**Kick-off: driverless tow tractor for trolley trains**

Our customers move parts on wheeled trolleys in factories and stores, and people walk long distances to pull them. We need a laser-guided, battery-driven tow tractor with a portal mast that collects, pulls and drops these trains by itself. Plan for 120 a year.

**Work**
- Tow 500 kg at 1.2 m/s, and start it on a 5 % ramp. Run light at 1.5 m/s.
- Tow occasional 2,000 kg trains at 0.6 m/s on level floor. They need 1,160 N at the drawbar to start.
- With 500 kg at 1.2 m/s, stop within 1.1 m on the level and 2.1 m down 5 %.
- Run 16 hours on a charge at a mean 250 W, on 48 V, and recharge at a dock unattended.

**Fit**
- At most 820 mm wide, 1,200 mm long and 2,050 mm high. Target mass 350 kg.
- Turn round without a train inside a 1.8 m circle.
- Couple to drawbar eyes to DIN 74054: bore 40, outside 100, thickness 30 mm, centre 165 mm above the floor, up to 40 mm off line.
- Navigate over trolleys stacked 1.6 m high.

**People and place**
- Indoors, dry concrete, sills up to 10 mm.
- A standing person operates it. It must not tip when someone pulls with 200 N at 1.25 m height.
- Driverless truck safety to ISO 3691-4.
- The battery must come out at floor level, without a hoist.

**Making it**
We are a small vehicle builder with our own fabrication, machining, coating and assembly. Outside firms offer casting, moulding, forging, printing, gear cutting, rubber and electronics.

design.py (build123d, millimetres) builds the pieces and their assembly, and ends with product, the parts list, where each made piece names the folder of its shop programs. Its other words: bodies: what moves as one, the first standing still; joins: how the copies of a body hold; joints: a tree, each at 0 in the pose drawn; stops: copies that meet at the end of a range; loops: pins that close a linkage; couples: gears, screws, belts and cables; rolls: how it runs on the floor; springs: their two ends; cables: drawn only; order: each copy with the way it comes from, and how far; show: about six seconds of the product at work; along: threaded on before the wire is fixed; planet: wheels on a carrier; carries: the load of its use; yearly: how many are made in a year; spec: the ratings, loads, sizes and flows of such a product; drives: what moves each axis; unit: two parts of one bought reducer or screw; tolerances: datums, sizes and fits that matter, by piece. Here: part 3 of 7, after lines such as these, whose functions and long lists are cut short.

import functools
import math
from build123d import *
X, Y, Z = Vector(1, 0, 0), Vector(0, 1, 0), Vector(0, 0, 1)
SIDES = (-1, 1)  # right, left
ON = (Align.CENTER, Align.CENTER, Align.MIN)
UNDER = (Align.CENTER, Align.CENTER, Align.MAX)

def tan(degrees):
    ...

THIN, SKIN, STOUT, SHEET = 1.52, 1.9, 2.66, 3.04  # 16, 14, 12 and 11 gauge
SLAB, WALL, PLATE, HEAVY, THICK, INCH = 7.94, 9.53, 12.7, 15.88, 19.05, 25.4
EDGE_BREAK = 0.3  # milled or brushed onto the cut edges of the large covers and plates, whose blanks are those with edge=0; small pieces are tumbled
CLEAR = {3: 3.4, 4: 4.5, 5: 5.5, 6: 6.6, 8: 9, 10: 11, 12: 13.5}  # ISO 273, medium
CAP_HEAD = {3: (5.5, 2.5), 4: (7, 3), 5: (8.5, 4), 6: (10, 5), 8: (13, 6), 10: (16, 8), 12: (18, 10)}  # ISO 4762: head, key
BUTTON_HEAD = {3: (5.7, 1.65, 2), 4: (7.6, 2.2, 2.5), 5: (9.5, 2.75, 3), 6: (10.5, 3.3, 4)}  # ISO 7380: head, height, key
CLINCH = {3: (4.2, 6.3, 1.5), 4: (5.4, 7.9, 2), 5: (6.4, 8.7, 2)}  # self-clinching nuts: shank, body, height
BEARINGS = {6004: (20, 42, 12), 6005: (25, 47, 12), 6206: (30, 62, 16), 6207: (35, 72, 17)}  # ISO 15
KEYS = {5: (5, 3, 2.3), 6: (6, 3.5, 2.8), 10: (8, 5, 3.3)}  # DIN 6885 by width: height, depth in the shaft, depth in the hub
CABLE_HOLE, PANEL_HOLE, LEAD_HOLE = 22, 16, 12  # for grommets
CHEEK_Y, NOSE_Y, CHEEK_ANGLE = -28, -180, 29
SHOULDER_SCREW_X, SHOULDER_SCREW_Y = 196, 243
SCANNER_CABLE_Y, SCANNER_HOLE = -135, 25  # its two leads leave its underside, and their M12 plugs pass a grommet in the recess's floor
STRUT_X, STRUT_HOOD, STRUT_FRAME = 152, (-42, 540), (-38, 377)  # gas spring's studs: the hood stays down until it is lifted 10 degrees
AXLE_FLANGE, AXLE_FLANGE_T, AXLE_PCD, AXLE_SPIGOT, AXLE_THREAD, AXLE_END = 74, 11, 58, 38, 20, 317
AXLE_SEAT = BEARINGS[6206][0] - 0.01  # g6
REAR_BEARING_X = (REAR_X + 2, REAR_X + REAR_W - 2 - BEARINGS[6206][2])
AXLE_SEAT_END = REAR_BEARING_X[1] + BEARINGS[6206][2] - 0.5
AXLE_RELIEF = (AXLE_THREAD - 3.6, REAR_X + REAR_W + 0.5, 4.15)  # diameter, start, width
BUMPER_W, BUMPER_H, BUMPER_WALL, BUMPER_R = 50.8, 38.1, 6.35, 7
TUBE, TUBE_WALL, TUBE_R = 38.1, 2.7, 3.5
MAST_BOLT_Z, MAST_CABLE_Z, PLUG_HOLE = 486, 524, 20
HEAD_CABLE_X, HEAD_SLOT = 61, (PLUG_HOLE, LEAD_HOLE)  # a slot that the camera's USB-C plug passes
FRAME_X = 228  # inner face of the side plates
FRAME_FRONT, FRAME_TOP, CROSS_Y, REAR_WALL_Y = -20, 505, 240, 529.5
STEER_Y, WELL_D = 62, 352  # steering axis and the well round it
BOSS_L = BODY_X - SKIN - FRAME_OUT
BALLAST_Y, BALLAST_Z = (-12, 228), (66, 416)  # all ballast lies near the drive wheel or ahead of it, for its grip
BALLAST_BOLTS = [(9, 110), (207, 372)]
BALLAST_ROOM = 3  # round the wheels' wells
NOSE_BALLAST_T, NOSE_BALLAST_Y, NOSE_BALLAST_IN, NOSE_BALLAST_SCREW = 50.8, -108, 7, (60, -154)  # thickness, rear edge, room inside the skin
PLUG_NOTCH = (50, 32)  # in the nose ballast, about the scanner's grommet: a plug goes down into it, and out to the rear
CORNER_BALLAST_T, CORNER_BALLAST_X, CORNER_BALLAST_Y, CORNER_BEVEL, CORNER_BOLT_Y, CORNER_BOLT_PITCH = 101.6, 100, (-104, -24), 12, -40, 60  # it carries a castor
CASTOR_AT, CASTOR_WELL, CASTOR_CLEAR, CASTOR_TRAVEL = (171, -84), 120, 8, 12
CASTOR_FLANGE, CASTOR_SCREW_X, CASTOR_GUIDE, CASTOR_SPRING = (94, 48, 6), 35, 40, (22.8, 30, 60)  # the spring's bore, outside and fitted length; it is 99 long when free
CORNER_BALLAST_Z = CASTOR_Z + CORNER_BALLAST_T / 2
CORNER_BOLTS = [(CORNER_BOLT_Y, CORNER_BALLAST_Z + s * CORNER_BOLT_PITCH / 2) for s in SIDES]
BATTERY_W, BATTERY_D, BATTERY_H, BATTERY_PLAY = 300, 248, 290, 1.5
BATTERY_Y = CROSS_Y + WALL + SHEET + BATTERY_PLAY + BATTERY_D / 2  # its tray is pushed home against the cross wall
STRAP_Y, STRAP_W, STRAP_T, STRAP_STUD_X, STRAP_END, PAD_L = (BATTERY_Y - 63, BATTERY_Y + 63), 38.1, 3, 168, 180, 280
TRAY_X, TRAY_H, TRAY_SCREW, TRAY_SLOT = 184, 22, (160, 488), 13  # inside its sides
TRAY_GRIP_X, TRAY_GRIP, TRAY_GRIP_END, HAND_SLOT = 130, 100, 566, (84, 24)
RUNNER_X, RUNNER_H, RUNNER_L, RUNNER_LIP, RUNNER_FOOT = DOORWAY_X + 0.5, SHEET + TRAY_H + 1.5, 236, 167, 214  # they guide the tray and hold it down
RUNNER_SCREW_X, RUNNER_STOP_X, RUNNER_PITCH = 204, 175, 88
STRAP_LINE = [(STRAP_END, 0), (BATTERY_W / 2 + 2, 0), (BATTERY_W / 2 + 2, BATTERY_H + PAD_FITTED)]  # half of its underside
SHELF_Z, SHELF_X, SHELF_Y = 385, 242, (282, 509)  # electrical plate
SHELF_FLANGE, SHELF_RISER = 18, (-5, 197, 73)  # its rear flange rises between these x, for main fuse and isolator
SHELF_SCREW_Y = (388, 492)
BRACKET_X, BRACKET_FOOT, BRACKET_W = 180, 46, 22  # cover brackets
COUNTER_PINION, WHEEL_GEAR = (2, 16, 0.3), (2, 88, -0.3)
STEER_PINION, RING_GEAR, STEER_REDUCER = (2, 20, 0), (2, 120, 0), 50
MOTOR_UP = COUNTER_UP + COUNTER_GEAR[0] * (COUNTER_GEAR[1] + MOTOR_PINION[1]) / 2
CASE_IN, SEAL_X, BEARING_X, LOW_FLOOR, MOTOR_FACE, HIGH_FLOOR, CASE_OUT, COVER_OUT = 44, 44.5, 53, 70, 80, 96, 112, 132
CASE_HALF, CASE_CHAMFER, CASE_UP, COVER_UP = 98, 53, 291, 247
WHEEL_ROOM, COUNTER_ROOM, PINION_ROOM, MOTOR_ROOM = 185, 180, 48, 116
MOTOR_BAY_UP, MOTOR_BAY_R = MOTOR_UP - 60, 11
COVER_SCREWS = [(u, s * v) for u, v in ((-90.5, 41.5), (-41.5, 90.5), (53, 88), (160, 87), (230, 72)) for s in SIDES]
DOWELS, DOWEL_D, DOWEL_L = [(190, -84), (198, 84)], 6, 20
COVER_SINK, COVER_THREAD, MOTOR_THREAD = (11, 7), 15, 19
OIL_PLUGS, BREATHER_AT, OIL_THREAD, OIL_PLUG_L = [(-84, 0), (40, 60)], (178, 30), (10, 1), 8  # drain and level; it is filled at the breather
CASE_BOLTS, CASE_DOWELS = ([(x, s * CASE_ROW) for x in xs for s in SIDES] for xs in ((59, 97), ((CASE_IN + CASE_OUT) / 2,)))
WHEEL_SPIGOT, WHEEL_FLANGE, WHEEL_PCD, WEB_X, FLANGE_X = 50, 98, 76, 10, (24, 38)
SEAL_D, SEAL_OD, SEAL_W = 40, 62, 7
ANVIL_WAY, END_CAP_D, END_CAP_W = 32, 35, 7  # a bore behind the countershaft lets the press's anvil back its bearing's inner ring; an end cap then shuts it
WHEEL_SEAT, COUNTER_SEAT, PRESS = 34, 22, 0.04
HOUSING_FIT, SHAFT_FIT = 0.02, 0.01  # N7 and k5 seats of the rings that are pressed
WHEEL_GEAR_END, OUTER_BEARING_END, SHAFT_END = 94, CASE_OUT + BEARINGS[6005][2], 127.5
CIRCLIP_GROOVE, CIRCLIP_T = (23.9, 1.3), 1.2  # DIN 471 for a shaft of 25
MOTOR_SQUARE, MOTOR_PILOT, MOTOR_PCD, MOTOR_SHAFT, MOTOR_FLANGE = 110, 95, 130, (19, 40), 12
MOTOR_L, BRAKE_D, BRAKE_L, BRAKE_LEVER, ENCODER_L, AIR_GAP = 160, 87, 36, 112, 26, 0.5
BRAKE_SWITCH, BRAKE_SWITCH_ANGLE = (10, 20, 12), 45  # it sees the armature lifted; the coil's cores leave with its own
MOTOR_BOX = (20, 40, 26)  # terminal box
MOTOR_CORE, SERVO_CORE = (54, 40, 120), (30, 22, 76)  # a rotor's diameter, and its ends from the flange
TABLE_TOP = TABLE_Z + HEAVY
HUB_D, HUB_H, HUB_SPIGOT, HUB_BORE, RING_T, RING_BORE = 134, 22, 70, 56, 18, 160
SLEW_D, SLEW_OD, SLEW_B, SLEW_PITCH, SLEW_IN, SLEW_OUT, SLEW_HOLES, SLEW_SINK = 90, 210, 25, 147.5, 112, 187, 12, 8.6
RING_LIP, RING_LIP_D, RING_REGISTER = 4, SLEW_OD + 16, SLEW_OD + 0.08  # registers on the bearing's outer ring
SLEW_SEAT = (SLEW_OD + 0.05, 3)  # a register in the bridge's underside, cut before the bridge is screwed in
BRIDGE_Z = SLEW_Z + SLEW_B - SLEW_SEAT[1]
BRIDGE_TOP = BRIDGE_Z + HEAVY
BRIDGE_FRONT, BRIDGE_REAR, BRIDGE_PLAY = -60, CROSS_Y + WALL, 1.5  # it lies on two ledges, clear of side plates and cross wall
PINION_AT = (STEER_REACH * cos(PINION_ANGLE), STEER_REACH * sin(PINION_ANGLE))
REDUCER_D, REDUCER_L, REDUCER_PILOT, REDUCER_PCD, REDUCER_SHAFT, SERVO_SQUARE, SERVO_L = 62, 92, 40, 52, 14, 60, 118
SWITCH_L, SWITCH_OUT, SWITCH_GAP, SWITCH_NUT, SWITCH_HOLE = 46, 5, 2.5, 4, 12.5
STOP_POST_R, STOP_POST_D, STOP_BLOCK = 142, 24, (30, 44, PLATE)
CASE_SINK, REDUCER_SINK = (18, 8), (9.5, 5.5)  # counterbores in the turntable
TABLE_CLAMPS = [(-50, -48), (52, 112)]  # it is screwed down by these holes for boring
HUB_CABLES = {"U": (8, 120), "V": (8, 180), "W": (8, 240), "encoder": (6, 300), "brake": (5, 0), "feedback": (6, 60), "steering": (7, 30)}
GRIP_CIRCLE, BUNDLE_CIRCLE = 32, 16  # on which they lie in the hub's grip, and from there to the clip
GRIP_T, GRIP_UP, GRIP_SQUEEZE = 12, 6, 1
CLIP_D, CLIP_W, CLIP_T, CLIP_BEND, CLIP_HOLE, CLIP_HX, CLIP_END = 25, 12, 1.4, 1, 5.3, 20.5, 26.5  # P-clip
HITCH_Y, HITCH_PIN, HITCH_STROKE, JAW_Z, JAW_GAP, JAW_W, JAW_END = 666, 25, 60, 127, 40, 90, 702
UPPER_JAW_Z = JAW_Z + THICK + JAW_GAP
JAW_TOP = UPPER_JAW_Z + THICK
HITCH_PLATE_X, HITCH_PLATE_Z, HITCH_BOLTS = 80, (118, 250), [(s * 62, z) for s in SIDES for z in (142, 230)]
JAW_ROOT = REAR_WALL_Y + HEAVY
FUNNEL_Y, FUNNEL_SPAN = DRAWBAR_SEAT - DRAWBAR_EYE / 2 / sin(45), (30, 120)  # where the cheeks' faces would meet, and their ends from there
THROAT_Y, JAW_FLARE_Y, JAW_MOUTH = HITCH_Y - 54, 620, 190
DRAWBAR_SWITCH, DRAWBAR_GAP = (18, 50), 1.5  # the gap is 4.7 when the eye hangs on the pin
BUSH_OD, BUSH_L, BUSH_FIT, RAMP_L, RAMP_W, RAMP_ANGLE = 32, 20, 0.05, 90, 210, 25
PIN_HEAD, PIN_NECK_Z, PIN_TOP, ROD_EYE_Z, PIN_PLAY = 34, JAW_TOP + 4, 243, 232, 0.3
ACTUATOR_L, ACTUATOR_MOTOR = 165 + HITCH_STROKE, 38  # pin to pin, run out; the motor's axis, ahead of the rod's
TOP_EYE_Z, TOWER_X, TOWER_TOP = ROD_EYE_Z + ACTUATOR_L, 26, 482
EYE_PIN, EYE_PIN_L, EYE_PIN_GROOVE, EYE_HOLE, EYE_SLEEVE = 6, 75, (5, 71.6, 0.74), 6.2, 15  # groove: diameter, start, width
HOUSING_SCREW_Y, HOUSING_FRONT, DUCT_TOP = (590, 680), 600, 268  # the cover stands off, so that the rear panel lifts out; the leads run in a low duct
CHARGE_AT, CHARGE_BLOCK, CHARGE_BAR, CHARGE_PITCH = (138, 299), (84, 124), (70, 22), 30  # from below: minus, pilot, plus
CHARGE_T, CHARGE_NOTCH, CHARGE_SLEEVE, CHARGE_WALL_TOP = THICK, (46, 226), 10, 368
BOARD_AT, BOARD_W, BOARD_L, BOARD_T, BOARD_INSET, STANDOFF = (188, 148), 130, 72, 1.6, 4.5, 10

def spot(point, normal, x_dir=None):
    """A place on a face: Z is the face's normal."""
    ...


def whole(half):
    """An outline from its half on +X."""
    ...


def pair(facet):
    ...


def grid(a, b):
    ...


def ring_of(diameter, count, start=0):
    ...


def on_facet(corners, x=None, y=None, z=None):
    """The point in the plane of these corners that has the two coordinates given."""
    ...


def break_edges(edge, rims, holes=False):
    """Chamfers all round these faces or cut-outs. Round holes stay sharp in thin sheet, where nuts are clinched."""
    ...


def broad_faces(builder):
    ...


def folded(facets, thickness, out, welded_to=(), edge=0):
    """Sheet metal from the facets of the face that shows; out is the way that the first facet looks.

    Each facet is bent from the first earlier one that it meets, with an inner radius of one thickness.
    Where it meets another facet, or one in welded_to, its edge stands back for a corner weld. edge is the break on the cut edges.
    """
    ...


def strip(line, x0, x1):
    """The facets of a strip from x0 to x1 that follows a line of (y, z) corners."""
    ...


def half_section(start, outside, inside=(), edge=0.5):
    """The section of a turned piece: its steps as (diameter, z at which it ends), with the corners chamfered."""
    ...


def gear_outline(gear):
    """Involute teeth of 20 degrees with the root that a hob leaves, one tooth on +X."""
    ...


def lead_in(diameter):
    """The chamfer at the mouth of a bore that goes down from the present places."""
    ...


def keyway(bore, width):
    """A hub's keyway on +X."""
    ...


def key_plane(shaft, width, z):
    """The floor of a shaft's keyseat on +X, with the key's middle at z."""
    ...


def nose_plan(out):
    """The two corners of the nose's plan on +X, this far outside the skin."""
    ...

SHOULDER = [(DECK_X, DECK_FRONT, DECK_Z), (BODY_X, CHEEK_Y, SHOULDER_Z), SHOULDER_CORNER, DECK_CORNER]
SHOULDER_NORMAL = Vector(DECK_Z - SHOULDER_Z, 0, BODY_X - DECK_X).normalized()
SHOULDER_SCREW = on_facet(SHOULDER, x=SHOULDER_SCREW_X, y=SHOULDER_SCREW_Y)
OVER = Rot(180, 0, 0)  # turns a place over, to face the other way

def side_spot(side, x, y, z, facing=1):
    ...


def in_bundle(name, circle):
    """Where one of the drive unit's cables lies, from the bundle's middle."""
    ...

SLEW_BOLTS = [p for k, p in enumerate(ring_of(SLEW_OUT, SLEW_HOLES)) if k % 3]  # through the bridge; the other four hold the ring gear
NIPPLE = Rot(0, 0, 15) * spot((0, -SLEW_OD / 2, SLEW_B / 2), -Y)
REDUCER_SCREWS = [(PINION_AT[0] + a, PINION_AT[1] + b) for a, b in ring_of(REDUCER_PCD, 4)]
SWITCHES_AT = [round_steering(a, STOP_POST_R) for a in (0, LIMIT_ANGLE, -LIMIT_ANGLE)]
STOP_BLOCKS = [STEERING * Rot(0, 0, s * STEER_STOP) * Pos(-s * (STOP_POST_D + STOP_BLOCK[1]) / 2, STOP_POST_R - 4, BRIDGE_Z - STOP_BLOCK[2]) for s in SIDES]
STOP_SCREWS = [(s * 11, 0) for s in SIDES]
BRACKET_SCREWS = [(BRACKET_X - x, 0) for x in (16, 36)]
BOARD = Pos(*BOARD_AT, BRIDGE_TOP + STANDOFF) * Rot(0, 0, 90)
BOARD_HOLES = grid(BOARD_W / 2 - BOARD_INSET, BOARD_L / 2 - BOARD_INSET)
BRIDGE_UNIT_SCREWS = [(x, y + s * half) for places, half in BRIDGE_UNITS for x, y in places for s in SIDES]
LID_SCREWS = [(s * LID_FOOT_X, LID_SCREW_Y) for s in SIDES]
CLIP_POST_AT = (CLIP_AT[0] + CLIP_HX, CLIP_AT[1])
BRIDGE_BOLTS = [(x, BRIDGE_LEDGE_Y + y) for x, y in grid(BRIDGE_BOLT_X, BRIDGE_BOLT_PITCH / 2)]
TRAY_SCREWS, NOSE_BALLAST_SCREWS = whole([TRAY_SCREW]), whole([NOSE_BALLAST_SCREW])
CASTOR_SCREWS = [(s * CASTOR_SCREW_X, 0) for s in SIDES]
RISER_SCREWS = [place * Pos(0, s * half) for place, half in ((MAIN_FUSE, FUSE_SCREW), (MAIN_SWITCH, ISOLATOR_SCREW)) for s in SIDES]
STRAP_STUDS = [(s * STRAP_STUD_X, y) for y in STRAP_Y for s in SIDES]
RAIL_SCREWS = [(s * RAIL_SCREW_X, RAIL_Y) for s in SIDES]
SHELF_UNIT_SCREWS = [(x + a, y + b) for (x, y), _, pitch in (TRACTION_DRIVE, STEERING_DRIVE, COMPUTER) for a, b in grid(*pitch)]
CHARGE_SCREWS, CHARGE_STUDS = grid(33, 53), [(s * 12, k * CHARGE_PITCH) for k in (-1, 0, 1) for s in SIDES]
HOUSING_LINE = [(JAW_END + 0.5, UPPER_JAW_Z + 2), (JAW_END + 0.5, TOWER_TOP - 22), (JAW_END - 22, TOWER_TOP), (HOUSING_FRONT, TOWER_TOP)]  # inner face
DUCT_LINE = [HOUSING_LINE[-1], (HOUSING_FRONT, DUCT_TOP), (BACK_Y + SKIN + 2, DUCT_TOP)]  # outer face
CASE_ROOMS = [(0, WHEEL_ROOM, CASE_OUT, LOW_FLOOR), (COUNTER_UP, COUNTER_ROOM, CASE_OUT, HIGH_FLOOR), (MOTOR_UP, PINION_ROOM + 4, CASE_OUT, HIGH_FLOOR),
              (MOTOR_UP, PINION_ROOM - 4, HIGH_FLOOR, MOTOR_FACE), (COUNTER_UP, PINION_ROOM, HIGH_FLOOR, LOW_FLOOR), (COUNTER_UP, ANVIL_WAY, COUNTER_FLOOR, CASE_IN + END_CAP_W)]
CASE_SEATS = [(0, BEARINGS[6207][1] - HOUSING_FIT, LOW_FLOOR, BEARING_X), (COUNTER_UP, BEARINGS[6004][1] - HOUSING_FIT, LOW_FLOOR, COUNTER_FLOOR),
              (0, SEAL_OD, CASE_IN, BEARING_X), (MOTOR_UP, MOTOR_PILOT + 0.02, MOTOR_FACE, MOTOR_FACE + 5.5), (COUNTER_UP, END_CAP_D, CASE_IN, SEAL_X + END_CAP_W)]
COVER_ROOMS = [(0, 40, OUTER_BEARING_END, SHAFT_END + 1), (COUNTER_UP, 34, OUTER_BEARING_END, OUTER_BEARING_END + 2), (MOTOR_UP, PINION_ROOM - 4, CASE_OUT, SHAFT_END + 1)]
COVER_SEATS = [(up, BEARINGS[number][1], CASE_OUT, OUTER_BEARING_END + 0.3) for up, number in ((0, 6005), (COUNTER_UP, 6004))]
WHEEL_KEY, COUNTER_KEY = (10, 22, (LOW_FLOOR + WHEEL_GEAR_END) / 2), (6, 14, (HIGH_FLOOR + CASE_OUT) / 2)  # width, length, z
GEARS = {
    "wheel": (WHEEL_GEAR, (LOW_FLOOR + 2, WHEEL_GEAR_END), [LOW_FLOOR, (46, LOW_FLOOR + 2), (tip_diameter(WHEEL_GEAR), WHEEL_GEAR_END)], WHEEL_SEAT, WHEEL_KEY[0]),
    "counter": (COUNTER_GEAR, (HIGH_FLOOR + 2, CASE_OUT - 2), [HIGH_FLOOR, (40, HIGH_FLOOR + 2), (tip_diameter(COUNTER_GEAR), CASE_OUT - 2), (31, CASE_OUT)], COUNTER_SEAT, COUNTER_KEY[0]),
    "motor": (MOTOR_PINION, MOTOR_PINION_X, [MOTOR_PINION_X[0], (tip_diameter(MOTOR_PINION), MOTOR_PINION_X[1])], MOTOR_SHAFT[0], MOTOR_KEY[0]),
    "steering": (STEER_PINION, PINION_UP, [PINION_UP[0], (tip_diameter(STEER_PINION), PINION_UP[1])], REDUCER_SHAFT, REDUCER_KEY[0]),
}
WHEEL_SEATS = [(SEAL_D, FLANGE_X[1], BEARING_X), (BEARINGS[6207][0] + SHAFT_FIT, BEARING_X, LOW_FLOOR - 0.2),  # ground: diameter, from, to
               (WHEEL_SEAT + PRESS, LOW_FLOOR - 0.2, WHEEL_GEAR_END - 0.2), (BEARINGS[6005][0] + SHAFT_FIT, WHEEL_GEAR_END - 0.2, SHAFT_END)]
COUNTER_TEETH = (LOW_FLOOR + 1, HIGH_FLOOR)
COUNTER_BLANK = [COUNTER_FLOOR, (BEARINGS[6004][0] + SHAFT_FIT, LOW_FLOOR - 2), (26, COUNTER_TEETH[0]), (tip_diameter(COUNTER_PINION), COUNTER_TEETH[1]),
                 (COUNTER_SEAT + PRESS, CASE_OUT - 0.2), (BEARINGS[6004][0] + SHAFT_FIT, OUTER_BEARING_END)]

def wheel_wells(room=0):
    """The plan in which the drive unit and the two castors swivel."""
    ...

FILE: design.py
def make_bridge():
    """The slewing bearing hangs under it, and the switchgear stands on it. It is screwed in, so that no weld warps the bearing's seat."""
    edge = FRAME_X - BRIDGE_PLAY
    with BuildPart() as bridge:
        with BuildSketch():
            Polygon(*whole([(edge, BRIDGE_REAR), (edge, FRAME_FRONT + 6), (STRUT_X, FRAME_FRONT + 6), (STRUT_X, BRIDGE_FRONT)]), align=None)
            with Locations((0, STEER_Y)):
                Circle(RING_BORE / 2, mode=Mode.SUBTRACT)
                with Locations(SLEW_BOLTS):
                    Circle(CLEAR[8] / 2, mode=Mode.SUBTRACT)
            for places, d in ((BRIDGE_BOLTS, CLEAR[10]), (SWITCHES_AT, SWITCH_HOLE), ([tuple((block * Pos(*p)).position)[:2] for block in STOP_BLOCKS for p in STOP_SCREWS], CLEAR[8]),
                              ([*BRIDGE_UNIT_SCREWS, CLIP_POST_AT] + [(s * x, SHOULDER_SCREW_Y + y) for s in SIDES for x, y in BRACKET_SCREWS], 5), (LID_SCREWS, 6)):  # M5, M6
                with Locations(places):
                    Circle(d / 2, mode=Mode.SUBTRACT)
        extrude(amount=HEAVY, dir=Z)
        with Locations((0, STEER_Y)):
            Cylinder(SLEW_SEAT[0] / 2, SLEW_SEAT[1], align=ON, mode=Mode.SUBTRACT)
            with Locations(OVER):
                lead_in(SLEW_SEAT[0])
        with Locations([Pos(0, 0, -BRIDGE_Z - STANDOFF) * BOARD * Pos(*p) for p in BOARD_HOLES]):
            Hole(1.5, 9)  # M3
    return bridge.part


def boss(diameter, thread, depth):
    with BuildPart() as boss_:
        revolve(half_section(0, [(diameter, BOSS_L)]), Axis.Z)
        with Locations((0, 0, BOSS_L)):
            Hole(thread / 2, depth)
    return boss_.part


def make_mast_boss():
    return boss(25, 10, 26)


def make_guard_boss():
    return boss(15, 6, 18)


def make_strut_hanger():
    with BuildPart() as hanger:
        with BuildSketch(Plane.YZ) as outline:
            with Locations((0, -12)):
                Rectangle(24, BRIDGE_Z - STRUT_FRAME[1] + 12, align=(Align.CENTER, Align.MIN))
            fillet(outline.vertices().group_by(Axis.Y)[0], 8)
            Circle(3, mode=Mode.SUBTRACT)  # M6
        extrude(amount=-SLAB)
    return hanger.part

def make_cover_bracket():
    """Reaches from the bridge to the shoulder screw. Y points outward."""
    under = lambda x: on_facet(SHOULDER, x=x, y=0)[2] - SKIN / SHOULDER_NORMAL.Z - BRIDGE_TOP
    line = [(SHOULDER_SCREW_X + 16, under(SHOULDER_SCREW_X + 16)), (BRACKET_X, under(BRACKET_X)), (BRACKET_X, SHEET), (BRACKET_X - BRACKET_FOOT, SHEET)]
    out = Vector(0, SHOULDER_NORMAL.X, SHOULDER_NORMAL.Z)
    with BuildPart() as bracket:
        add(folded(strip(line, -BRACKET_W / 2, BRACKET_W / 2), SHEET, out))
        with Locations(spot((0, SHOULDER_SCREW_X, SHOULDER_SCREW[2] - BRIDGE_TOP), out)):
            Hole(CLINCH[5][0] / 2, 2 * SHEET)
        with Locations([(y, x, 0) for x, y in BRACKET_SCREWS]):
            Hole(CLEAR[5] / 2, 2 * SHEET)
    return bracket.part


def make_ballast():
    with BuildPart() as plate:
        with BuildSketch(Plane.YZ):
            with Locations((sum(BALLAST_Y) / 2, sum(BALLAST_Z) / 2)):
                RectangleRounded(BALLAST_Y[1] - BALLAST_Y[0], BALLAST_Z[1] - BALLAST_Z[0], 10)
            with Locations(BALLAST_BOLTS):
                Circle(CLEAR[12] / 2, mode=Mode.SUBTRACT)
        extrude(amount=INCH)
    return plate.part


def make_nose_ballast():
    """Lies under the scanner's recess."""
    front = nose_plan(-NOSE_BALLAST_IN)[1]
    with BuildPart() as plate:
        with BuildSketch() as outline:
            Polygon(*whole([front, (front[0] + (NOSE_BALLAST_Y - front[1]) * tan(CHEEK_ANGLE), NOSE_BALLAST_Y)]), align=None)
            add(wheel_wells(BALLAST_ROOM), mode=Mode.SUBTRACT)
            with Locations((0, SCANNER_CABLE_Y - PLUG_NOTCH[1] / 2)):
                Rectangle(PLUG_NOTCH[0], NOSE_BALLAST_T, align=(Align.CENTER, Align.MIN), mode=Mode.SUBTRACT)
            fillet(outline.vertices(), 6)
            with Locations(NOSE_BALLAST_SCREWS):
                Circle(CLEAR[8] / 2, mode=Mode.SUBTRACT)
        extrude(amount=NOSE_BALLAST_T, dir=Z)
    return plate.part


def make_corner_ballast():
    """Drawn from its mid-height. A castor's guide stands in its notch; it is tapped on both faces, and turned over for the right side."""
    front, rear = CORNER_BALLAST_Y
    bevel = [(FRAME_X - CORNER_BEVEL * tan(CHEEK_ANGLE), front), (FRAME_X, front + CORNER_BEVEL)]  # inside the cheek
    with BuildPart() as block_:
        with BuildSketch() as outline:
            Polygon((CORNER_BALLAST_X, front), *bevel, (FRAME_X, rear), (CORNER_BALLAST_X, rear), align=None)
            with Locations((0, STEER_Y)):
                Circle(WELL_D / 2 + BALLAST_ROOM, mode=Mode.SUBTRACT)
            with Locations((CASTOR_AT[0], front)):
                SlotCenterToCenter(2 * (CASTOR_AT[1] - front), CASTOR_GUIDE + 2 * BALLAST_ROOM, 90, mode=Mode.SUBTRACT)
            fillet([v for v in outline.vertices() if v.X < FRAME_X - 1 and abs(v.Y - CASTOR_AT[1]) > 1], 5)
        extrude(amount=CORNER_BALLAST_T / 2, both=True)
        with Locations([spot((CASTOR_AT[0] + x, CASTOR_AT[1], s * CORNER_BALLAST_T / 2), Z * s) for x, _ in CASTOR_SCREWS for s in SIDES]):
            Hole(4, 18)  # M8
        with Locations([side_spot(1, FRAME_X, y, z - CORNER_BALLAST_Z) for y, z in CORNER_BOLTS]):
            Hole(6, 24)  # M12
    return block_.part


def make_battery_tray(edge=EDGE_BREAK):
    """A drawer with two grips, drawn from the middle of the battery's underside. Its sides run under the runners, whose stop screws catch its front."""
    y, reach = BATTERY_D / 2 + BATTERY_PLAY, TRAY_GRIP_END - BATTERY_Y
    side = [(TRAY_X, at, z) for at, z in ((-y, 0), (y, 0), (y, TRAY_H), (-y, TRAY_H))]
    ends = [strip([(s * y, 0), (s * y, TRAY_H - 2)], -x, x)[0] for s, x in ((-1, TRAY_X - 5), (1, TRAY_GRIP_X - TRAY_GRIP / 2 - 10))]
    with BuildPart() as tray:
        add(folded([*strip([(-y, 0), (y, 0)], -TRAY_X, TRAY_X), *pair(side), *ends], SHEET, Z, edge=edge))
        with BuildSketch():
            with Locations([(s * TRAY_GRIP_X, reach) for s in SIDES]):
                RectangleRounded(TRAY_GRIP, TRAY_GRIP, 12, align=(Align.CENTER, Align.MAX))
                with Locations((0, -8 - HAND_SLOT[1] / 2)):
                    SlotOverall(*HAND_SLOT, mode=Mode.SUBTRACT)
        extrude(amount=-SHEET)
        with BuildSketch():
            with Locations([(x, at - BATTERY_Y) for x, at in STRAP_STUDS]):
                Circle(3)
            with Locations([(x, at - BATTERY_Y) for x, at in TRAY_SCREWS]):
                SlotOverall(TRAY_SLOT, CLEAR[8])
        extrude(amount=-SHEET, mode=Mode.SUBTRACT)
        floor = [e for e in tray.edges().filter_by(Plane.XY) if e.center().Z < 0.1]
        break_edges(edge, [e for e in floor if e.center().Y > y and abs(e.center().X) > ends[1][1][0]])  # the grips
    return tray.part


def make_battery_runner():
    """Y is the vehicle's x. It fits either side, so it has a stop screw's hole at each end."""
    line = [(RUNNER_LIP, RUNNER_H), (RUNNER_X, RUNNER_H), (RUNNER_X, 0), (RUNNER_FOOT, 0)]
    with BuildPart() as runner:
        add(folded(strip(line, -RUNNER_L / 2, RUNNER_L / 2), SHEET, -Z))
        with Locations([(k * RUNNER_PITCH, RUNNER_SCREW_X, 0) for k in (-1, 0, 1)]):
            Hole(CLEAR[6] / 2, 2 * SHEET)
        with Locations([(s * RUNNER_PITCH, RUNNER_STOP_X, RUNNER_H) for s in SIDES]):
            Hole(CLINCH[5][0] / 2, 2 * SHEET)
    return runner.part


def make_battery_strap():
    """Y runs across the vehicle."""
    with BuildPart() as strap:
        add(folded(strip(whole(STRAP_LINE), -STRAP_W / 2, STRAP_W / 2), STRAP_T, -Z))
        with Locations([(0, s * STRAP_STUD_X) for s in SIDES]):
            Hole(CLEAR[6] / 2, 2 * STRAP_T)
    return strap.part


def make_electrical_plate():
    """Its flanges stand up, out of the battery's way."""
    x, (start, end, high) = FRAME_X - 4, SHELF_RISER
    front = strip([(SHELF_Y[0], SHEET), (SHELF_Y[0], SHELF_FLANGE)], -x, x)
    rear = [(-x, SHEET), (x, SHEET), (x, SHELF_FLANGE), (end, SHELF_FLANGE), (end, high), (start, high), (start, SHELF_FLANGE), (-x, SHELF_FLANGE)]
    with BuildPart() as plate:
        add(folded([*strip([(y, SHEET) for y in SHELF_Y], -SHELF_X, SHELF_X), *front, [(a, SHELF_Y[1], z) for a, z in rear]], SHEET, Z))
        with Locations([Pos(0, 0, -SHELF_Z) * place for place in RISER_SCREWS]):
            Hole(CLINCH[5][0] / 2, 2 * SHEET)
        for places, d in (([(s * (FRAME_X + WALL / 2), y) for s in SIDES for y in SHELF_SCREW_Y], CLEAR[4]), (SHELF_UNIT_SCREWS + RAIL_SCREWS, CLINCH[4][0])):
            with Locations(places):
                Hole(d / 2, 2 * SHEET)
    return plate.part


def make_stub_axle():
    """Z is the vehicle's x."""
    with BuildPart() as stub:
        revolve(half_section(FRAME_X - AXLE_FLANGE_T, [(AXLE_FLANGE, FRAME_X), (AXLE_SPIGOT, REAR_BEARING_X[0]), (AXLE_SEAT, AXLE_SEAT_END),
                                                      (AXLE_THREAD, AXLE_RELIEF[1]), (AXLE_RELIEF[0], sum(AXLE_RELIEF[1:])), (AXLE_THREAD, AXLE_END)]), Axis.Z)
        with Locations([(*p, FRAME_X) for p in ring_of(AXLE_PCD, 4, 45)]):
            Hole(CLEAR[8] / 2, AXLE_FLANGE_T)
    return stub.part


def make_wheel_spacer():
    with BuildPart() as spacer:
        revolve(half_section(REAR_BEARING_X[0] + BEARINGS[6206][2], [(37, REAR_BEARING_X[1])], [(BEARINGS[6206][0] + 0.2, REAR_BEARING_X[1])]), Axis.Z)
    return spacer.part


# ================================================================ drive unit
# Gear case, shafts and gears: Z is the vehicle's x, X points up from the wheel axle.
def case_outline(top):
    return [p[::-1] for p in whole([(CASE_HALF - CASE_CHAMFER, -CASE_HALF), (CASE_HALF, CASE_CHAMFER - CASE_HALF), (CASE_HALF, top)])]


def bores(rooms, seats):
    for k, (up, d, mouth, floor) in enumerate(seats + rooms):
        with Locations(spot((up, 0, mouth), Z * (mouth - floor))):
            Cylinder(d / 2, abs(mouth - floor), align=UNDER, mode=Mode.SUBTRACT)
            if k < len(seats):
                lead_in(d)


def make_gear_case():
    with BuildPart() as case:
        with BuildSketch(Plane.XY.offset(CASE_IN)):
            Polygon(*case_outline(CASE_UP), align=None)
        extrude(amount=CASE_OUT - CASE_IN, dir=Z)
        with BuildSketch(Plane.XY.offset(CASE_IN)):  # the motor's bay, open upward
            with Locations((MOTOR_BAY_UP, 0)):
                RectangleRounded(200, MOTOR_ROOM, MOTOR_BAY_R, align=(Align.MIN, Align.CENTER))
        extrude(amount=MOTOR_FACE - CASE_IN, mode=Mode.SUBTRACT)
        bores(CASE_ROOMS, CASE_SEATS)
        with Locations([(MOTOR_UP + a, b, MOTOR_FACE) for a, b in ring_of(MOTOR_PCD, 4, 45)]):
            Hole(4, MOTOR_THREAD)  # M8
        for places, d, depth in ((COVER_SCREWS, 6, COVER_THREAD), (DOWELS, DOWEL_D - HOUSING_FIT, DOWEL_L / 2 + 2)):  # M6
            with Locations([(*p, CASE_OUT) for p in places]):
                Hole(d / 2, depth)
        for places, d, depth in ((CASE_BOLTS, 10, 28), (CASE_DOWELS, DOWEL_D - HOUSING_FIT, DOWEL_L / 2 + 2)):  # M10
            with Locations([spot((CASE_UP, v, x), X) for x, v in places]):
                Hole(d / 2, depth)
    return case.part


def make_gear_cover():
    """Both large gears dip in ISO VG 220 oil, up to the level plug. Liquid gasket seals this cover and the motor's flange; neither is drawn"""
    with BuildPart() as cover:
        with BuildSketch(Plane.XY.offset(CASE_OUT)):
            Polygon(*case_outline(COVER_UP), align=None)
        extrude(amount=COVER_OUT - CASE_OUT, dir=Z)
        break_edges(EDGE_BREAK, broad_faces(cover))
        bores(COVER_ROOMS, COVER_SEATS)
        with Locations([(*p, COVER_OUT) for p in COVER_SCREWS]):
            CounterBoreHole(CLEAR[6] / 2, COVER_SINK[0] / 2, COVER_SINK[1])
        with Locations([(*p, COVER_OUT) for p in DOWELS]):
            Hole(DOWEL_D / 2 + 0.01)
        with Locations([(*p, COVER_OUT) for p in (*OIL_PLUGS, BREATHER_AT)]):
            Hole(OIL_THREAD[0] / 2)  # M10 x 1
    return cover.part


def make_wheel_shaft():
    clip = OUTER_BEARING_END
    with BuildPart() as shaft:
        revolve(half_section(WEB_X + 2, [(WHEEL_SPIGOT - 0.04, FLANGE_X[0]), (WHEEL_FLANGE, FLANGE_X[1]), *[(d, end) for d, _, end in WHEEL_SEATS]]), Axis.Z)
        with Locations((0, 0, clip)):
            Cylinder(SEAL_D / 2, CIRCLIP_GROOVE[1], align=ON, mode=Mode.SUBTRACT)
            Cylinder(CIRCLIP_GROOVE[0] / 2, CIRCLIP_GROOVE[1], align=ON)
        with BuildSketch(key_plane(WHEEL_SEAT, WHEEL_KEY[0], WHEEL_KEY[2])):
            SlotOverall(WHEEL_KEY[1], WHEEL_KEY[0])
        extrude(amount=WHEEL_KEY[0], mode=Mode.SUBTRACT)
        with Locations([(*p, FLANGE_X[0]) for p in ring_of(WHEEL_PCD, 6)]):
            Hole(5, FLANGE_X[1] - FLANGE_X[0])  # M10
    return shaft.part


def keyed_gear(gear, teeth, blank, bore, key):
    """A turned blank, given as its steps after the z at which it starts, with teeth between the two z of teeth."""
    start, *steps = blank
    with BuildPart() as wheel:
        extrude(Pos(0, 0, start) * gear_outline(gear), amount=steps[-1][1] - start, dir=Z)
        revolve(half_section(start, [(d + 0.2 * (z == teeth[1]), z) for d, z in steps], [(bore, steps[-1][1])], edge=0), Axis.Z, mode=Mode.INTERSECT)
        chamfer([e for e in wheel.edges().filter_by(GeomType.CIRCLE) if abs(e.radius - bore / 2) < 1e-3], 0.5)
        extrude(Pos(0, 0, start) * keyway(bore, key), amount=steps[-1][1] - start, dir=Z, mode=Mode.SUBTRACT)
    return wheel.part


def make_wheel_gear():
    return keyed_gear(*GEARS["wheel"])


def make_counter_gear():
    return keyed_gear(*GEARS["counter"])


def make_motor_pinion():
    return keyed_gear(*GEARS["motor"])


def make_steering_pinion():
    return keyed_gear(*GEARS["steering"])


def make_countershaft():
    with BuildPart() as shaft:
        revolve(half_section(COUNTER_BLANK[0], [(26 if z == COUNTER_TEETH[1] else d, z) for d, z in COUNTER_BLANK[1:] if z != COUNTER_TEETH[0]]), Axis.Z)
        extrude(Pos(0, 0, COUNTER_TEETH[0]) * gear_outline(COUNTER_PINION), amount=COUNTER_TEETH[1] - COUNTER_TEETH[0], dir=Z)
        with BuildSketch(key_plane(COUNTER_SEAT, COUNTER_KEY[0], COUNTER_KEY[2])):
            SlotOverall(COUNTER_KEY[1], COUNTER_KEY[0])
        extrude(amount=COUNTER_KEY[0], mode=Mode.SUBTRACT)
    return shaft.part


def make_gear_spacer():
    with BuildPart() as spacer:
        revolve(half_section(WHEEL_GEAR_END, [(42, WHEEL_GEAR_END + 2.5), (30.5, CASE_OUT)], [(BEARINGS[6005][0] + 0.1, CASE_OUT)], edge=0.3), Axis.Z)
    return spacer.part


def make_turntable():
    """Drawn from the steering axis."""
    with BuildPart() as table:
        with BuildSketch() as outline:
            Polygon((CASE_OUT + 4, -CASE_HALF), (CASE_OUT + 4, CASE_HALF), (14, STOP_POST_R + 20), (-14, STOP_POST_R + 20), (-114, 130), (-140, 100), (-72, -56), (20, -CASE_HALF), align=None)
            fillet(outline.vertices(), 14)
            for places, d in (([(0, 0)], HUB_SPIGOT), ([PINION_AT], REDUCER_PILOT), (ring_of(SLEW_IN, SLEW_HOLES, 15), 8), ([(0, STOP_POST_R)], CLEAR[10]),  # M8
                              (TABLE_CLAMPS, CLEAR[6]), (CASE_DOWELS, DOWEL_D + 0.02)):
                with Locations(places):
                    Circle(d / 2, mode=Mode.SUBTRACT)
        extrude(amount=HEAVY, dir=Z)
        for place, d in ((Pos(0, 0, HEAVY), HUB_SPIGOT), (Pos(*PINION_AT) * OVER, REDUCER_PILOT)):
            with Locations(place):
                lead_in(d)
        with Locations([(*p, HEAVY) for p in CASE_BOLTS]):
            CounterBoreHole(CLEAR[10] / 2, CASE_SINK[0] / 2, CASE_SINK[1])
        with Locations([(*p, HEAVY) for p in REDUCER_SCREWS]):
            CounterBoreHole(CLEAR[5] / 2, REDUCER_SINK[0] / 2, REDUCER_SINK[1])
    return table.part


def make_slewing_hub():
    with BuildPart() as hub:
        revolve(half_section(-8, [(HUB_SPIGOT - 0.05, 0), (HUB_D, HUB_H), (SLEW_D - 0.03, HUB_H + 10)], [(HUB_BORE, HUB_H + 10)], edge=1), Axis.Z)
        with Locations([(*p, HUB_H) for p in ring_of(SLEW_IN, SLEW_HOLES, 15)]):
            Hole(CLEAR[8] / 2, HUB_H)
    return hub.part


def make_cable_grip():
    """Slit to take the cables. The hub's bore squeezes it onto them, so that their twist ends here."""
    with BuildPart() as grip:
        with BuildSketch():
            Circle((HUB_BORE + GRIP_SQUEEZE) / 2)
            for name, (d, angle) in HUB_CABLES.items():
                with Locations(in_bundle(name, GRIP_CIRCLE)):
                    Circle(d / 2, mode=Mode.SUBTRACT)
                    Rectangle(HUB_BORE, 0.5, angle, align=(Align.MIN, Align.CENTER), mode=Mode.SUBTRACT)
        extrude(amount=GRIP_T)
    return grip.part


def make_ring_gear():
    with BuildPart() as ring:
        extrude(gear_outline(RING_GEAR), amount=-RING_T, dir=Z)
        Cylinder(RING_LIP_D / 2, RING_LIP, align=ON)
        Cylinder(RING_REGISTER / 2, RING_LIP, align=ON, mode=Mode.SUBTRACT)
        Hole(RING_BORE / 2, RING_T)
        with PolarLocations(SLEW_OUT / 2, SLEW_HOLES):
            Hole(4, RING_T)  # M8
    return ring.part


def make_stop_post():
    with BuildPart() as post_:
        revolve(half_section(0, [(STOP_POST_D, BRIDGE_Z - SWITCH_OUT - SWITCH_GAP - TABLE_TOP)]), Axis.Z)
        Hole(5, 26)  # M10
    return post_.part


def make_stop_block():
    with BuildPart() as block:
        with BuildSketch():
            RectangleRounded(STOP_BLOCK[1], STOP_BLOCK[0], 3)
            with Locations(STOP_SCREWS):
                Circle(4, mode=Mode.SUBTRACT)  # M8
        extrude(amount=STOP_BLOCK[2])
    return block.part


# ================================================================ hitch and charging contacts
def make_hitch_plate():
    with BuildPart() as plate:
        with BuildSketch(Plane.XZ):
            with Locations((0, sum(HITCH_PLATE_Z) / 2)):
                RectangleRounded(2 * HITCH_PLATE_X, HITCH_PLATE_Z[1] - HITCH_PLATE_Z[0], 8)
            with Locations(HITCH_BOLTS):
                Circle(6, mode=Mode.SUBTRACT)  # M12, screwed from inside the rear wall
        extrude(amount=-HEAVY)
    return plate.part


def jaw(upper):
    """Drawn from the pin's axis."""
    flare = [(JAW_W / 2, JAW_FLARE_Y), (JAW_MOUTH / 2, JAW_FLARE_Y + (JAW_MOUTH - JAW_W) / 2), (JAW_MOUTH / 2, JAW_END)]  # under the cheeks
    with BuildPart() as jaw_:
        with BuildSketch():
            Polygon(*whole([(x, y - HITCH_Y) for x, y in [(JAW_W / 2, JAW_ROOT), *([(JAW_W / 2, JAW_END)] if upper else flare)]]), align=None)
            if upper:  # for the drawbar switch's lead
                with Locations((0, JAW_ROOT - HITCH_Y)):
                    RectangleRounded(22, 34, 8, mode=Mode.SUBTRACT)
            Circle((BUSH_OD - BUSH_FIT) / 2, mode=Mode.SUBTRACT)
        extrude(amount=THICK)
        with Locations(Pos(0, 0, THICK) if upper else OVER):
            lead_in(BUSH_OD)
        if upper:
            with Locations([side_spot(s, JAW_W / 2, y - HITCH_Y, THICK / 2) for s in SIDES for y in HOUSING_SCREW_Y]):
                Hole(2.5, 14)  # M5
    return jaw_.part


def make_lower_jaw():
    return jaw(False)


def make_upper_jaw():
    return jaw(True)


def make_hitch_throat():
    """Backs the cheeks, and carries the switch that sees the drawbar's eye between them."""
    with BuildPart() as throat:
        with BuildSketch(Plane.XZ):
            Rectangle(JAW_W - 16, JAW_GAP)
            Circle(DRAWBAR_SWITCH[0] / 2 + 0.25, mode=Mode.SUBTRACT)
        extrude(amount=PLATE)
    return throat.part


def make_hitch_cheek():
    with BuildPart() as cheek_:
        with BuildSketch(Plane.XZ):
            Rectangle(FUNNEL_SPAN[1] - FUNNEL_SPAN[0], JAW_GAP)
        extrude(amount=PLATE)
    return cheek_.part


def make_guide_plate():
    with BuildPart() as ramp:
        with BuildSketch() as outline:
            Polygon(*whole([(JAW_MOUTH / 2, 0), (RAMP_W / 2, RAMP_L)]), align=None)
            fillet(outline.vertices().group_by(Axis.Y)[-1], 12)
        extrude(amount=-WALL, dir=Z)
    return ramp.part


def make_actuator_post():
    with BuildPart() as post_:
        with BuildSketch(Plane.YZ) as outline:
            Polygon((-32, JAW_TOP), (32, JAW_TOP), (16, TOP_EYE_Z + 14), (-16, TOP_EYE_Z + 14), align=None)
            fillet(outline.vertices().group_by(Axis.Y)[-1], 8)
            with Locations((0, TOP_EYE_Z)):
                Circle(EYE_HOLE / 2, mode=Mode.SUBTRACT)
        extrude(amount=WALL)
    return post_.part


def make_hitch_pin():
    """Z is the height above the floor, with the pin down. The actuator's rod is pinned in its head."""
    with BuildPart() as pin:
        revolve(half_section(JAW_Z + 1, [(HITCH_PIN - PIN_PLAY, PIN_NECK_Z), (PIN_HEAD, PIN_TOP)]), Axis.Z)
        revolve(Plane.XZ * Face(Wire.make_polygon([(HITCH_PIN / 2 - 3, JAW_Z + 1), (HITCH_PIN / 2, JAW_Z + 1), (HITCH_PIN / 2, JAW_Z + 6)])), Axis.Z, mode=Mode.SUBTRACT)  # lead-in
        with Locations((0, 0, PIN_TOP)):
            Hole(10.25, PIN_TOP - ROD_EYE_Z + 11)
        with Locations(spot((0, 0, ROD_EYE_Z), X)):
            Hole(3, PIN_HEAD)
    return pin.part


def make_hitch_cover():
    with BuildPart() as cover:
        add(folded(strip(HOUSING_LINE, -JAW_W / 2, JAW_W / 2), THIN, -Y))
        with Locations((0, HITCH_Y - ACTUATOR_MOTOR, TOWER_TOP)):
            Hole(LEAD_HOLE / 2, 2 * THIN)  # a key winds the pin up when there is no power
    return cover.part


def make_hitch_cover_front():
    with BuildPart() as front:
        add(folded(strip(DUCT_LINE, -JAW_W / 2, JAW_W / 2), THIN, -Y))
    return front.part


def make_hitch_cover_side(edge=EDGE_BREAK):
    with BuildPart() as side:
        with BuildSketch(Plane.YZ):
            Polygon(*[(y + a, z + b) for (y, z), (a, b) in zip(HOUSING_LINE, ((THIN, 0), (THIN, 0.4), (0.4, THIN), (0, THIN)))],
                    *DUCT_LINE[1:], (DUCT_LINE[-1][0], HOUSING_LINE[0][1]), align=None)
            with Locations([(y, UPPER_JAW_Z + THICK / 2) for y in HOUSING_SCREW_Y]):
                Circle(CLEAR[5] / 2, mode=Mode.SUBTRACT)
        extrude(amount=THIN, dir=X)
        break_edges(edge, broad_faces(side))
    return side.part


def make_charging_block():
    """Brass sleeves take the screws' load, and carry the current from the leads' lugs to the contacts."""
    with BuildPart() as block:
        with BuildSketch():
            RectangleRounded(*CHARGE_BLOCK, 5)
            with Locations(CHARGE_SCREWS + CHARGE_STUDS):
                Circle(CHARGE_SLEEVE / 2 + 0.1, mode=Mode.SUBTRACT)
        extrude(amount=CHARGE_T)
    return block.part


def make_charging_contact():
    with BuildPart() as bar:
        with BuildSketch():
            RectangleRounded(*CHARGE_BAR, 4)
            with Locations([(x, 0) for x, y in CHARGE_STUDS if y > 0]):
                Circle(3, mode=Mode.SUBTRACT)  # M6
        extrude(amount=WALL)
    return bar.part


def make_io_board():
    with BuildPart() as board:
        with BuildSketch():
            RectangleRounded(BOARD_W, BOARD_L, 2)
            with Locations(BOARD_HOLES):
                Circle(1.6, mode=Mode.SUBTRACT)
        extrude(amount=BOARD_T)
    return board.part


# ================================================================ standard parts
@functools.cache
def cap_screw(d, length):
    head, key = CAP_HEAD[d]
    with BuildPart() as screw:
        revolve(half_section(-length, [(d, 0), (head, d)], edge=0.1 * d if d < 6 else 0.6), Axis.Z)
        with BuildSketch(Plane.XY.offset(d)):
            RegularPolygon(key / 2, 6, major_radius=False)
        extrude(amount=-0.55 * d, mode=Mode.SUBTRACT)
    return screw.part

@functools.cache
def button_screw(d, length):
    head, high, key = BUTTON_HEAD[d]
    with BuildPart() as screw:
        with BuildSketch(Plane.XZ):
            with BuildLine():
                Polyline((0.2 * head, high), (0, high), (0, -length), (0.4 * d, -length), (d / 2, 0.1 * d - length), (d / 2, 0), (head / 2, 0), (head / 2, 0.15 * high))
                ThreePointArc((head / 2, 0.15 * high), (0.375 * head, 0.67 * high), (0.2 * head, high))
            make_face()
        revolve(axis=Axis.Z)
        with BuildSketch(Plane.XY.offset(high)):
            RegularPolygon(key / 2, 6, major_radius=False)
        extrude(amount=-0.6 * high, mode=Mode.SUBTRACT)
    return screw.part


def hex_screw(d, length, flats, high):
    with BuildPart() as screw:
        with BuildSketch():
            RegularPolygon(flats / 2, 6, major_radius=False)
        extrude(amount=high)
        revolve(half_section(-length, [(d, high)], edge=0.6), Axis.Z)
    return screw.part


@functools.cache
def nut(d, flats, high, insert=0):
    """A hexagon nut on z = 0; insert is the height of a nylon ring's collar."""
    with BuildPart() as nut_:
        with BuildSketch():
            RegularPolygon(flats / 2, 6, major_radius=False)
        extrude(amount=high)
        if insert:
            Cylinder(0.47 * flats, high + insert, align=ON)
        Hole(d / 2, high + insert)
    return nut_.part


@functools.cache
def ring(bore, outside, high, edge=0):
    """A washer, sleeve or bush on z = 0."""
    with BuildPart() as ring_:
        revolve(half_section(0, [(outside, high)], [(bore, high)], edge), Axis.Z)
    return ring_.part


@functools.cache
def pin(d, length):
    with BuildPart() as pin_:
        revolve(half_section(0, [(d, length)]), Axis.Z)
    return pin_.part


@functools.cache
def clinch_nut(d):
    shank, body, high = CLINCH[d]
    with BuildPart() as nut_:
        revolve(half_section(-0.9, [(shank, 0), (body, high)], [(d, high)], 0), Axis.Z)
    return nut_.part


def bearing_ring(number, outer):
    bore, outside, width = BEARINGS[number]
    split_d = bore + 0.32 * (outside - bore)
    return ring(split_d + 0.2, outside, width, 0.3) if outer else ring(bore, split_d, width, 0.3)


@functools.cache
def parallel_key(width, length):
    with BuildPart() as key:
        with BuildSketch():
            SlotOverall(length, width)
        extrude(amount=KEYS[width][0])
    return key.part


def make_circlip():
    with BuildPart() as clip:
        with BuildSketch():
            with Locations((-0.5, 0)):
                Circle(14.5)
            with Locations((13.8, -3.6), (13.8, 3.6)):
                Circle(2.6)
                Circle(1, mode=Mode.SUBTRACT)
            Circle(CIRCLIP_GROOVE[0] / 2, mode=Mode.SUBTRACT)
            Rectangle(20, 2, align=(Align.MIN, Align.CENTER), mode=Mode.SUBTRACT)
        extrude(amount=CIRCLIP_T)
    return clip.part


def make_shaft_seal():
    r, h, w = SEAL_D / 2, (SEAL_OD - SEAL_D) / 2, SEAL_W
    case = [(0.93, 0), (1, 0.1), (1, 0.9), (0.93, 1), (0.76, 1), (0.72, 0.95), (0.72, 0.28)]
    lip = [(0.3, 0.28), (0.25, 0.42), (0.3, 0.56), (0.3, 0.95), (0.23, 0.95), (0, 0.72), (0.205, 0.28), (0, 0.1), (0, 0.04), (0.22, 0)]
    with BuildPart() as seal:
        with BuildSketch(Plane.XZ):
            Polygon(*[(r + a * h, b * w) for a, b in case], *[(r + a * w, b * w) for a, b in lip], align=None)
        revolve(axis=Axis.Z)
    return seal.part


def make_end_cap():
    """A steel cup in rubber, whose hollow looks toward the oil."""
    with BuildPart() as cap:
        revolve(half_section(0, [(END_CAP_D, END_CAP_W)], edge=0.6), Axis.Z)
        with Locations((0, 0, END_CAP_W)):
            Hole(END_CAP_D / 2 - 2.5, END_CAP_W - 2)
    return cap.part


def stepped(start, *steps, bore=0, edge=0):
    """A plain round bought part, by its steps: (diameter, z at which it ends)."""
    with BuildPart() as part:
        revolve(half_section(start, steps, [(bore, steps[-1][1])] if bore else (), edge), Axis.Z)
    return part.part


def standoff(d, flats, high, stud):
    with BuildPart() as standoff_:
        with BuildSketch():
            RegularPolygon(flats / 2, 6, major_radius=False)
        extrude(amount=high)
        Cylinder(d / 2, stud, align=UNDER)
        with Locations((0, 0, high)):
            Hole(d / 2, stud)
    return standoff_.part


def make_clip_band():
    r, b = CLIP_D / 2 + CLIP_T / 2, CLIP_BEND + CLIP_T / 2  # to the middle of the band: the loop, the upper leg's bend
    zl, zu = r + CLIP_T / 2, 1.5 * CLIP_T + 0.2
    fall = math.asin((zl - zu - b) / (r + b))
    xb = (r + b) * math.cos(fall)
    deg = math.degrees(fall)
    with BuildPart() as band:
        with BuildLine(Plane.XZ) as path:
            Line((CLIP_END, CLIP_T / 2), (0, CLIP_T / 2))
            CenterArc((0, zl), r, -90, -270 - deg)
            CenterArc((xb, zu + b), b, 180 - deg, 90 + deg)
            Line((xb, zu), (CLIP_END, zu))
        with BuildSketch(Plane(origin=(CLIP_END, 0, CLIP_T / 2), x_dir=(0, 1, 0), z_dir=(-1, 0, 0))):
            Rectangle(CLIP_W, CLIP_T)
        sweep(path=path.line)
        with Locations((CLIP_HX, 0)):
            Cylinder(CLIP_HOLE / 2, 10, mode=Mode.SUBTRACT)
        fillet(band.edges().filter_by(Axis.Z).group_by(Axis.X)[-1], 0.4 * CLIP_W)  # the legs' rounded ends
    return band.part


def make_eye_pin():
    d, start, width = EYE_PIN_GROOVE
    return stepped(-2, (10, 0), (EYE_PIN - 0.05, start), (d, start + width), (EYE_PIN - 0.05, EYE_PIN_L), edge=0.3)


def make_e_clip():
    with BuildPart() as clip:
        with BuildSketch():
            Circle(5.5)
            Circle(EYE_PIN_GROOVE[0] / 2, mode=Mode.SUBTRACT)
            Rectangle(6, 4.1, align=(Align.MIN, Align.CENTER), mode=Mode.SUBTRACT)
        extrude(amount=0.7)
    return clip.part


def make_hole_plug():
    with BuildPart() as plug:
        revolve(half_section(-7, [(PLUG_HOLE + 0.8, -TUBE_WALL - 0.1), (PLUG_HOLE - 0.1, 0), (PLUG_HOLE + 4, 1.5)]), Axis.Z)
        Cylinder(PLUG_HOLE / 2 - 1.2, 7, align=UNDER, mode=Mode.SUBTRACT)
        with Locations((0, 0, -0.8)):
            with PolarLocations(PLUG_HOLE / 2, 6):
                Box(6, 2, 7, align=UNDER, mode=Mode.SUBTRACT)  # slots between the fingers
    return plug.part


@functools.cache
def grommet(hole, wall):
    """It lines a cable's hole in a wall that lies under z = 0."""
    return stepped(-wall - 1.5, (hole + 2, -wall), (hole, 0), (hole + 5, 1.5), bore=hole - 4, edge=0.5)


def make_camera_grommet():
    """Oval; it reaches through the sensor housing and the top bar's wall."""
    wall = STOUT + TUBE_WALL
    with BuildPart() as oval:
        for more, low, high in ((2, -wall - 1.5, -wall), (0, -wall, 0), (5, 0, 1.5)):
            with BuildSketch(Plane.XY.offset(low)):
                SlotOverall(*(size + more for size in HEAD_SLOT), rotation=90)
                SlotOverall(*(size - 4 for size in HEAD_SLOT), rotation=90, mode=Mode.SUBTRACT)
            extrude(amount=high - low)
    return oval.part


def make_oil_plug():
    """Its thread's taper of 1:16 isn't drawn"""
    with BuildPart() as plug:
        revolve(half_section(-OIL_PLUG_L, [(OIL_THREAD[0], 0)], edge=0.6), Axis.Z)
        with BuildSketch():
            RegularPolygon(2.5, 6, major_radius=False)
        extrude(amount=-4, mode=Mode.SUBTRACT)
    return plug.part


def make_breather():
    with BuildPart() as breather:
        revolve(half_section(-OIL_PLUG_L, [(OIL_THREAD[0], 6), (12, 12)], [(4, 12)], 0.6), Axis.Z)
        with BuildSketch():
            RegularPolygon(7, 6, major_radius=False)
            Circle(2, mode=Mode.SUBTRACT)
        extrude(amount=6)
        with Locations((0, 0, 10)):
            Cylinder(3, 2, align=ON)  # sintered filter
    return breather.part


def make_tube_plug():
    with BuildPart() as plug:
        with BuildSketch(Plane.YZ):
            RectangleRounded(BUMPER_W, BUMPER_H, BUMPER_R)
        extrude(amount=-4)
        with BuildSketch(Plane.YZ):
            RectangleRounded(BUMPER_W - 2 * BUMPER_WALL, BUMPER_H - 2 * BUMPER_WALL, 2)
            Rectangle(BUMPER_W - 2 * BUMPER_WALL - 4, BUMPER_H - 2 * BUMPER_WALL - 4, mode=Mode.SUBTRACT)
        extrude(amount=14)
    return plug.part


def make_grease_nipple():
    with BuildPart() as nipple:
        revolve(half_section(-5.5, [(6, 3), (4.9, 6.5), (6.5, 10.5)], edge=0.8), Axis.Z)
        with BuildSketch():
            RegularPolygon(3.5, 6, major_radius=False)
        extrude(amount=3)
    return nipple.part


# ================================================================ bought drive parts
def slewing_ring(outer):
    """Crossed roller bearing RU148, both rings counterbored from the top. The rollers and seals are drawn as a ridge on the inner ring"""
    p, h, c = SLEW_PITCH / 2, 7, SLEW_B / 2
    face, track = (SLEW_OD / 2, p + 0.25) if outer else (SLEW_D / 2, p - 0.25)
    with BuildPart() as ring_:
        with BuildSketch(Plane.XZ):
            Polygon((face, 0), (track, 0), (track, c - h), (p + h + 0.1 * outer, c), (track, c + h), (track, SLEW_B), (face, SLEW_B), align=None)
        revolve(axis=Axis.Z)
        chamfer([e for e in ring_.edges().filter_by(GeomType.CIRCLE) if abs(e.radius - face) < 0.01], 1.2)
        with Locations([(*at, SLEW_B) for at in (ring_of(SLEW_OUT, SLEW_HOLES) if outer else ring_of(SLEW_IN, SLEW_HOLES, 15))]):
            CounterBoreHole(CLEAR[8] / 2, 7, SLEW_SINK)
        if outer:
            with Locations(NIPPLE):
                Hole(3, 7)  # M6
    return ring_.part


def rotor_room(core):
    return stepped(-core[2] - 0.2, (core[0] + 2 * AIR_GAP, 0.2 - core[1]))


def make_traction_motor():
    """Flange face on z = 0, X up. The finned case is relieved at its corners for the flange screws."""
    with BuildPart() as motor:
        with BuildSketch():
            RectangleRounded(MOTOR_SQUARE, MOTOR_SQUARE, 10)
        extrude(amount=-MOTOR_L)
        with BuildSketch(Plane.XY.offset(-MOTOR_FLANGE)):
            with Locations(grid(MOTOR_SQUARE / 2, MOTOR_SQUARE / 2)):
                RectangleRounded(36, 36, 8)
        extrude(amount=-MOTOR_L, mode=Mode.SUBTRACT)
        with Locations([(x, s * MOTOR_SQUARE / 2, -MOTOR_L / 2 - 10) for x in range(-27, 28, 9) for s in SIDES]):
            Box(4, 8, MOTOR_L - 60, mode=Mode.SUBTRACT)
        Cylinder(MOTOR_PILOT / 2, 5, align=ON)
        with Locations(ring_of(MOTOR_PCD, 4, 45)):
            Hole(CLEAR[8] / 2, MOTOR_FLANGE)
        Hole(MOTOR_SHAFT[0] / 2 + 3.05, MOTOR_L - 10)
        add(rotor_room(MOTOR_CORE), mode=Mode.SUBTRACT)
        with Locations((MOTOR_SQUARE / 2, 0, 1 - MOTOR_L)):
            Box(*MOTOR_BOX, align=(Align.MIN, Align.CENTER, Align.MIN))  # the three phases leave it as flying leads
    return motor.part


def make_traction_brake():
    with BuildPart() as brake:
        with Locations((0, 0, -MOTOR_L)):
            Cylinder(BRAKE_D / 2, BRAKE_L, align=UNDER)
        chamfer(brake.edges().sort_by(Axis.Z)[0], 3)
        with Locations(Rot(0, 0, BRAKE_SWITCH_ANGLE) * Pos(BRAKE_D / 2 - 2, 0, -MOTOR_L - 1)):
            Box(*BRAKE_SWITCH, align=(Align.MIN, Align.CENTER, Align.MAX))
    return brake.part
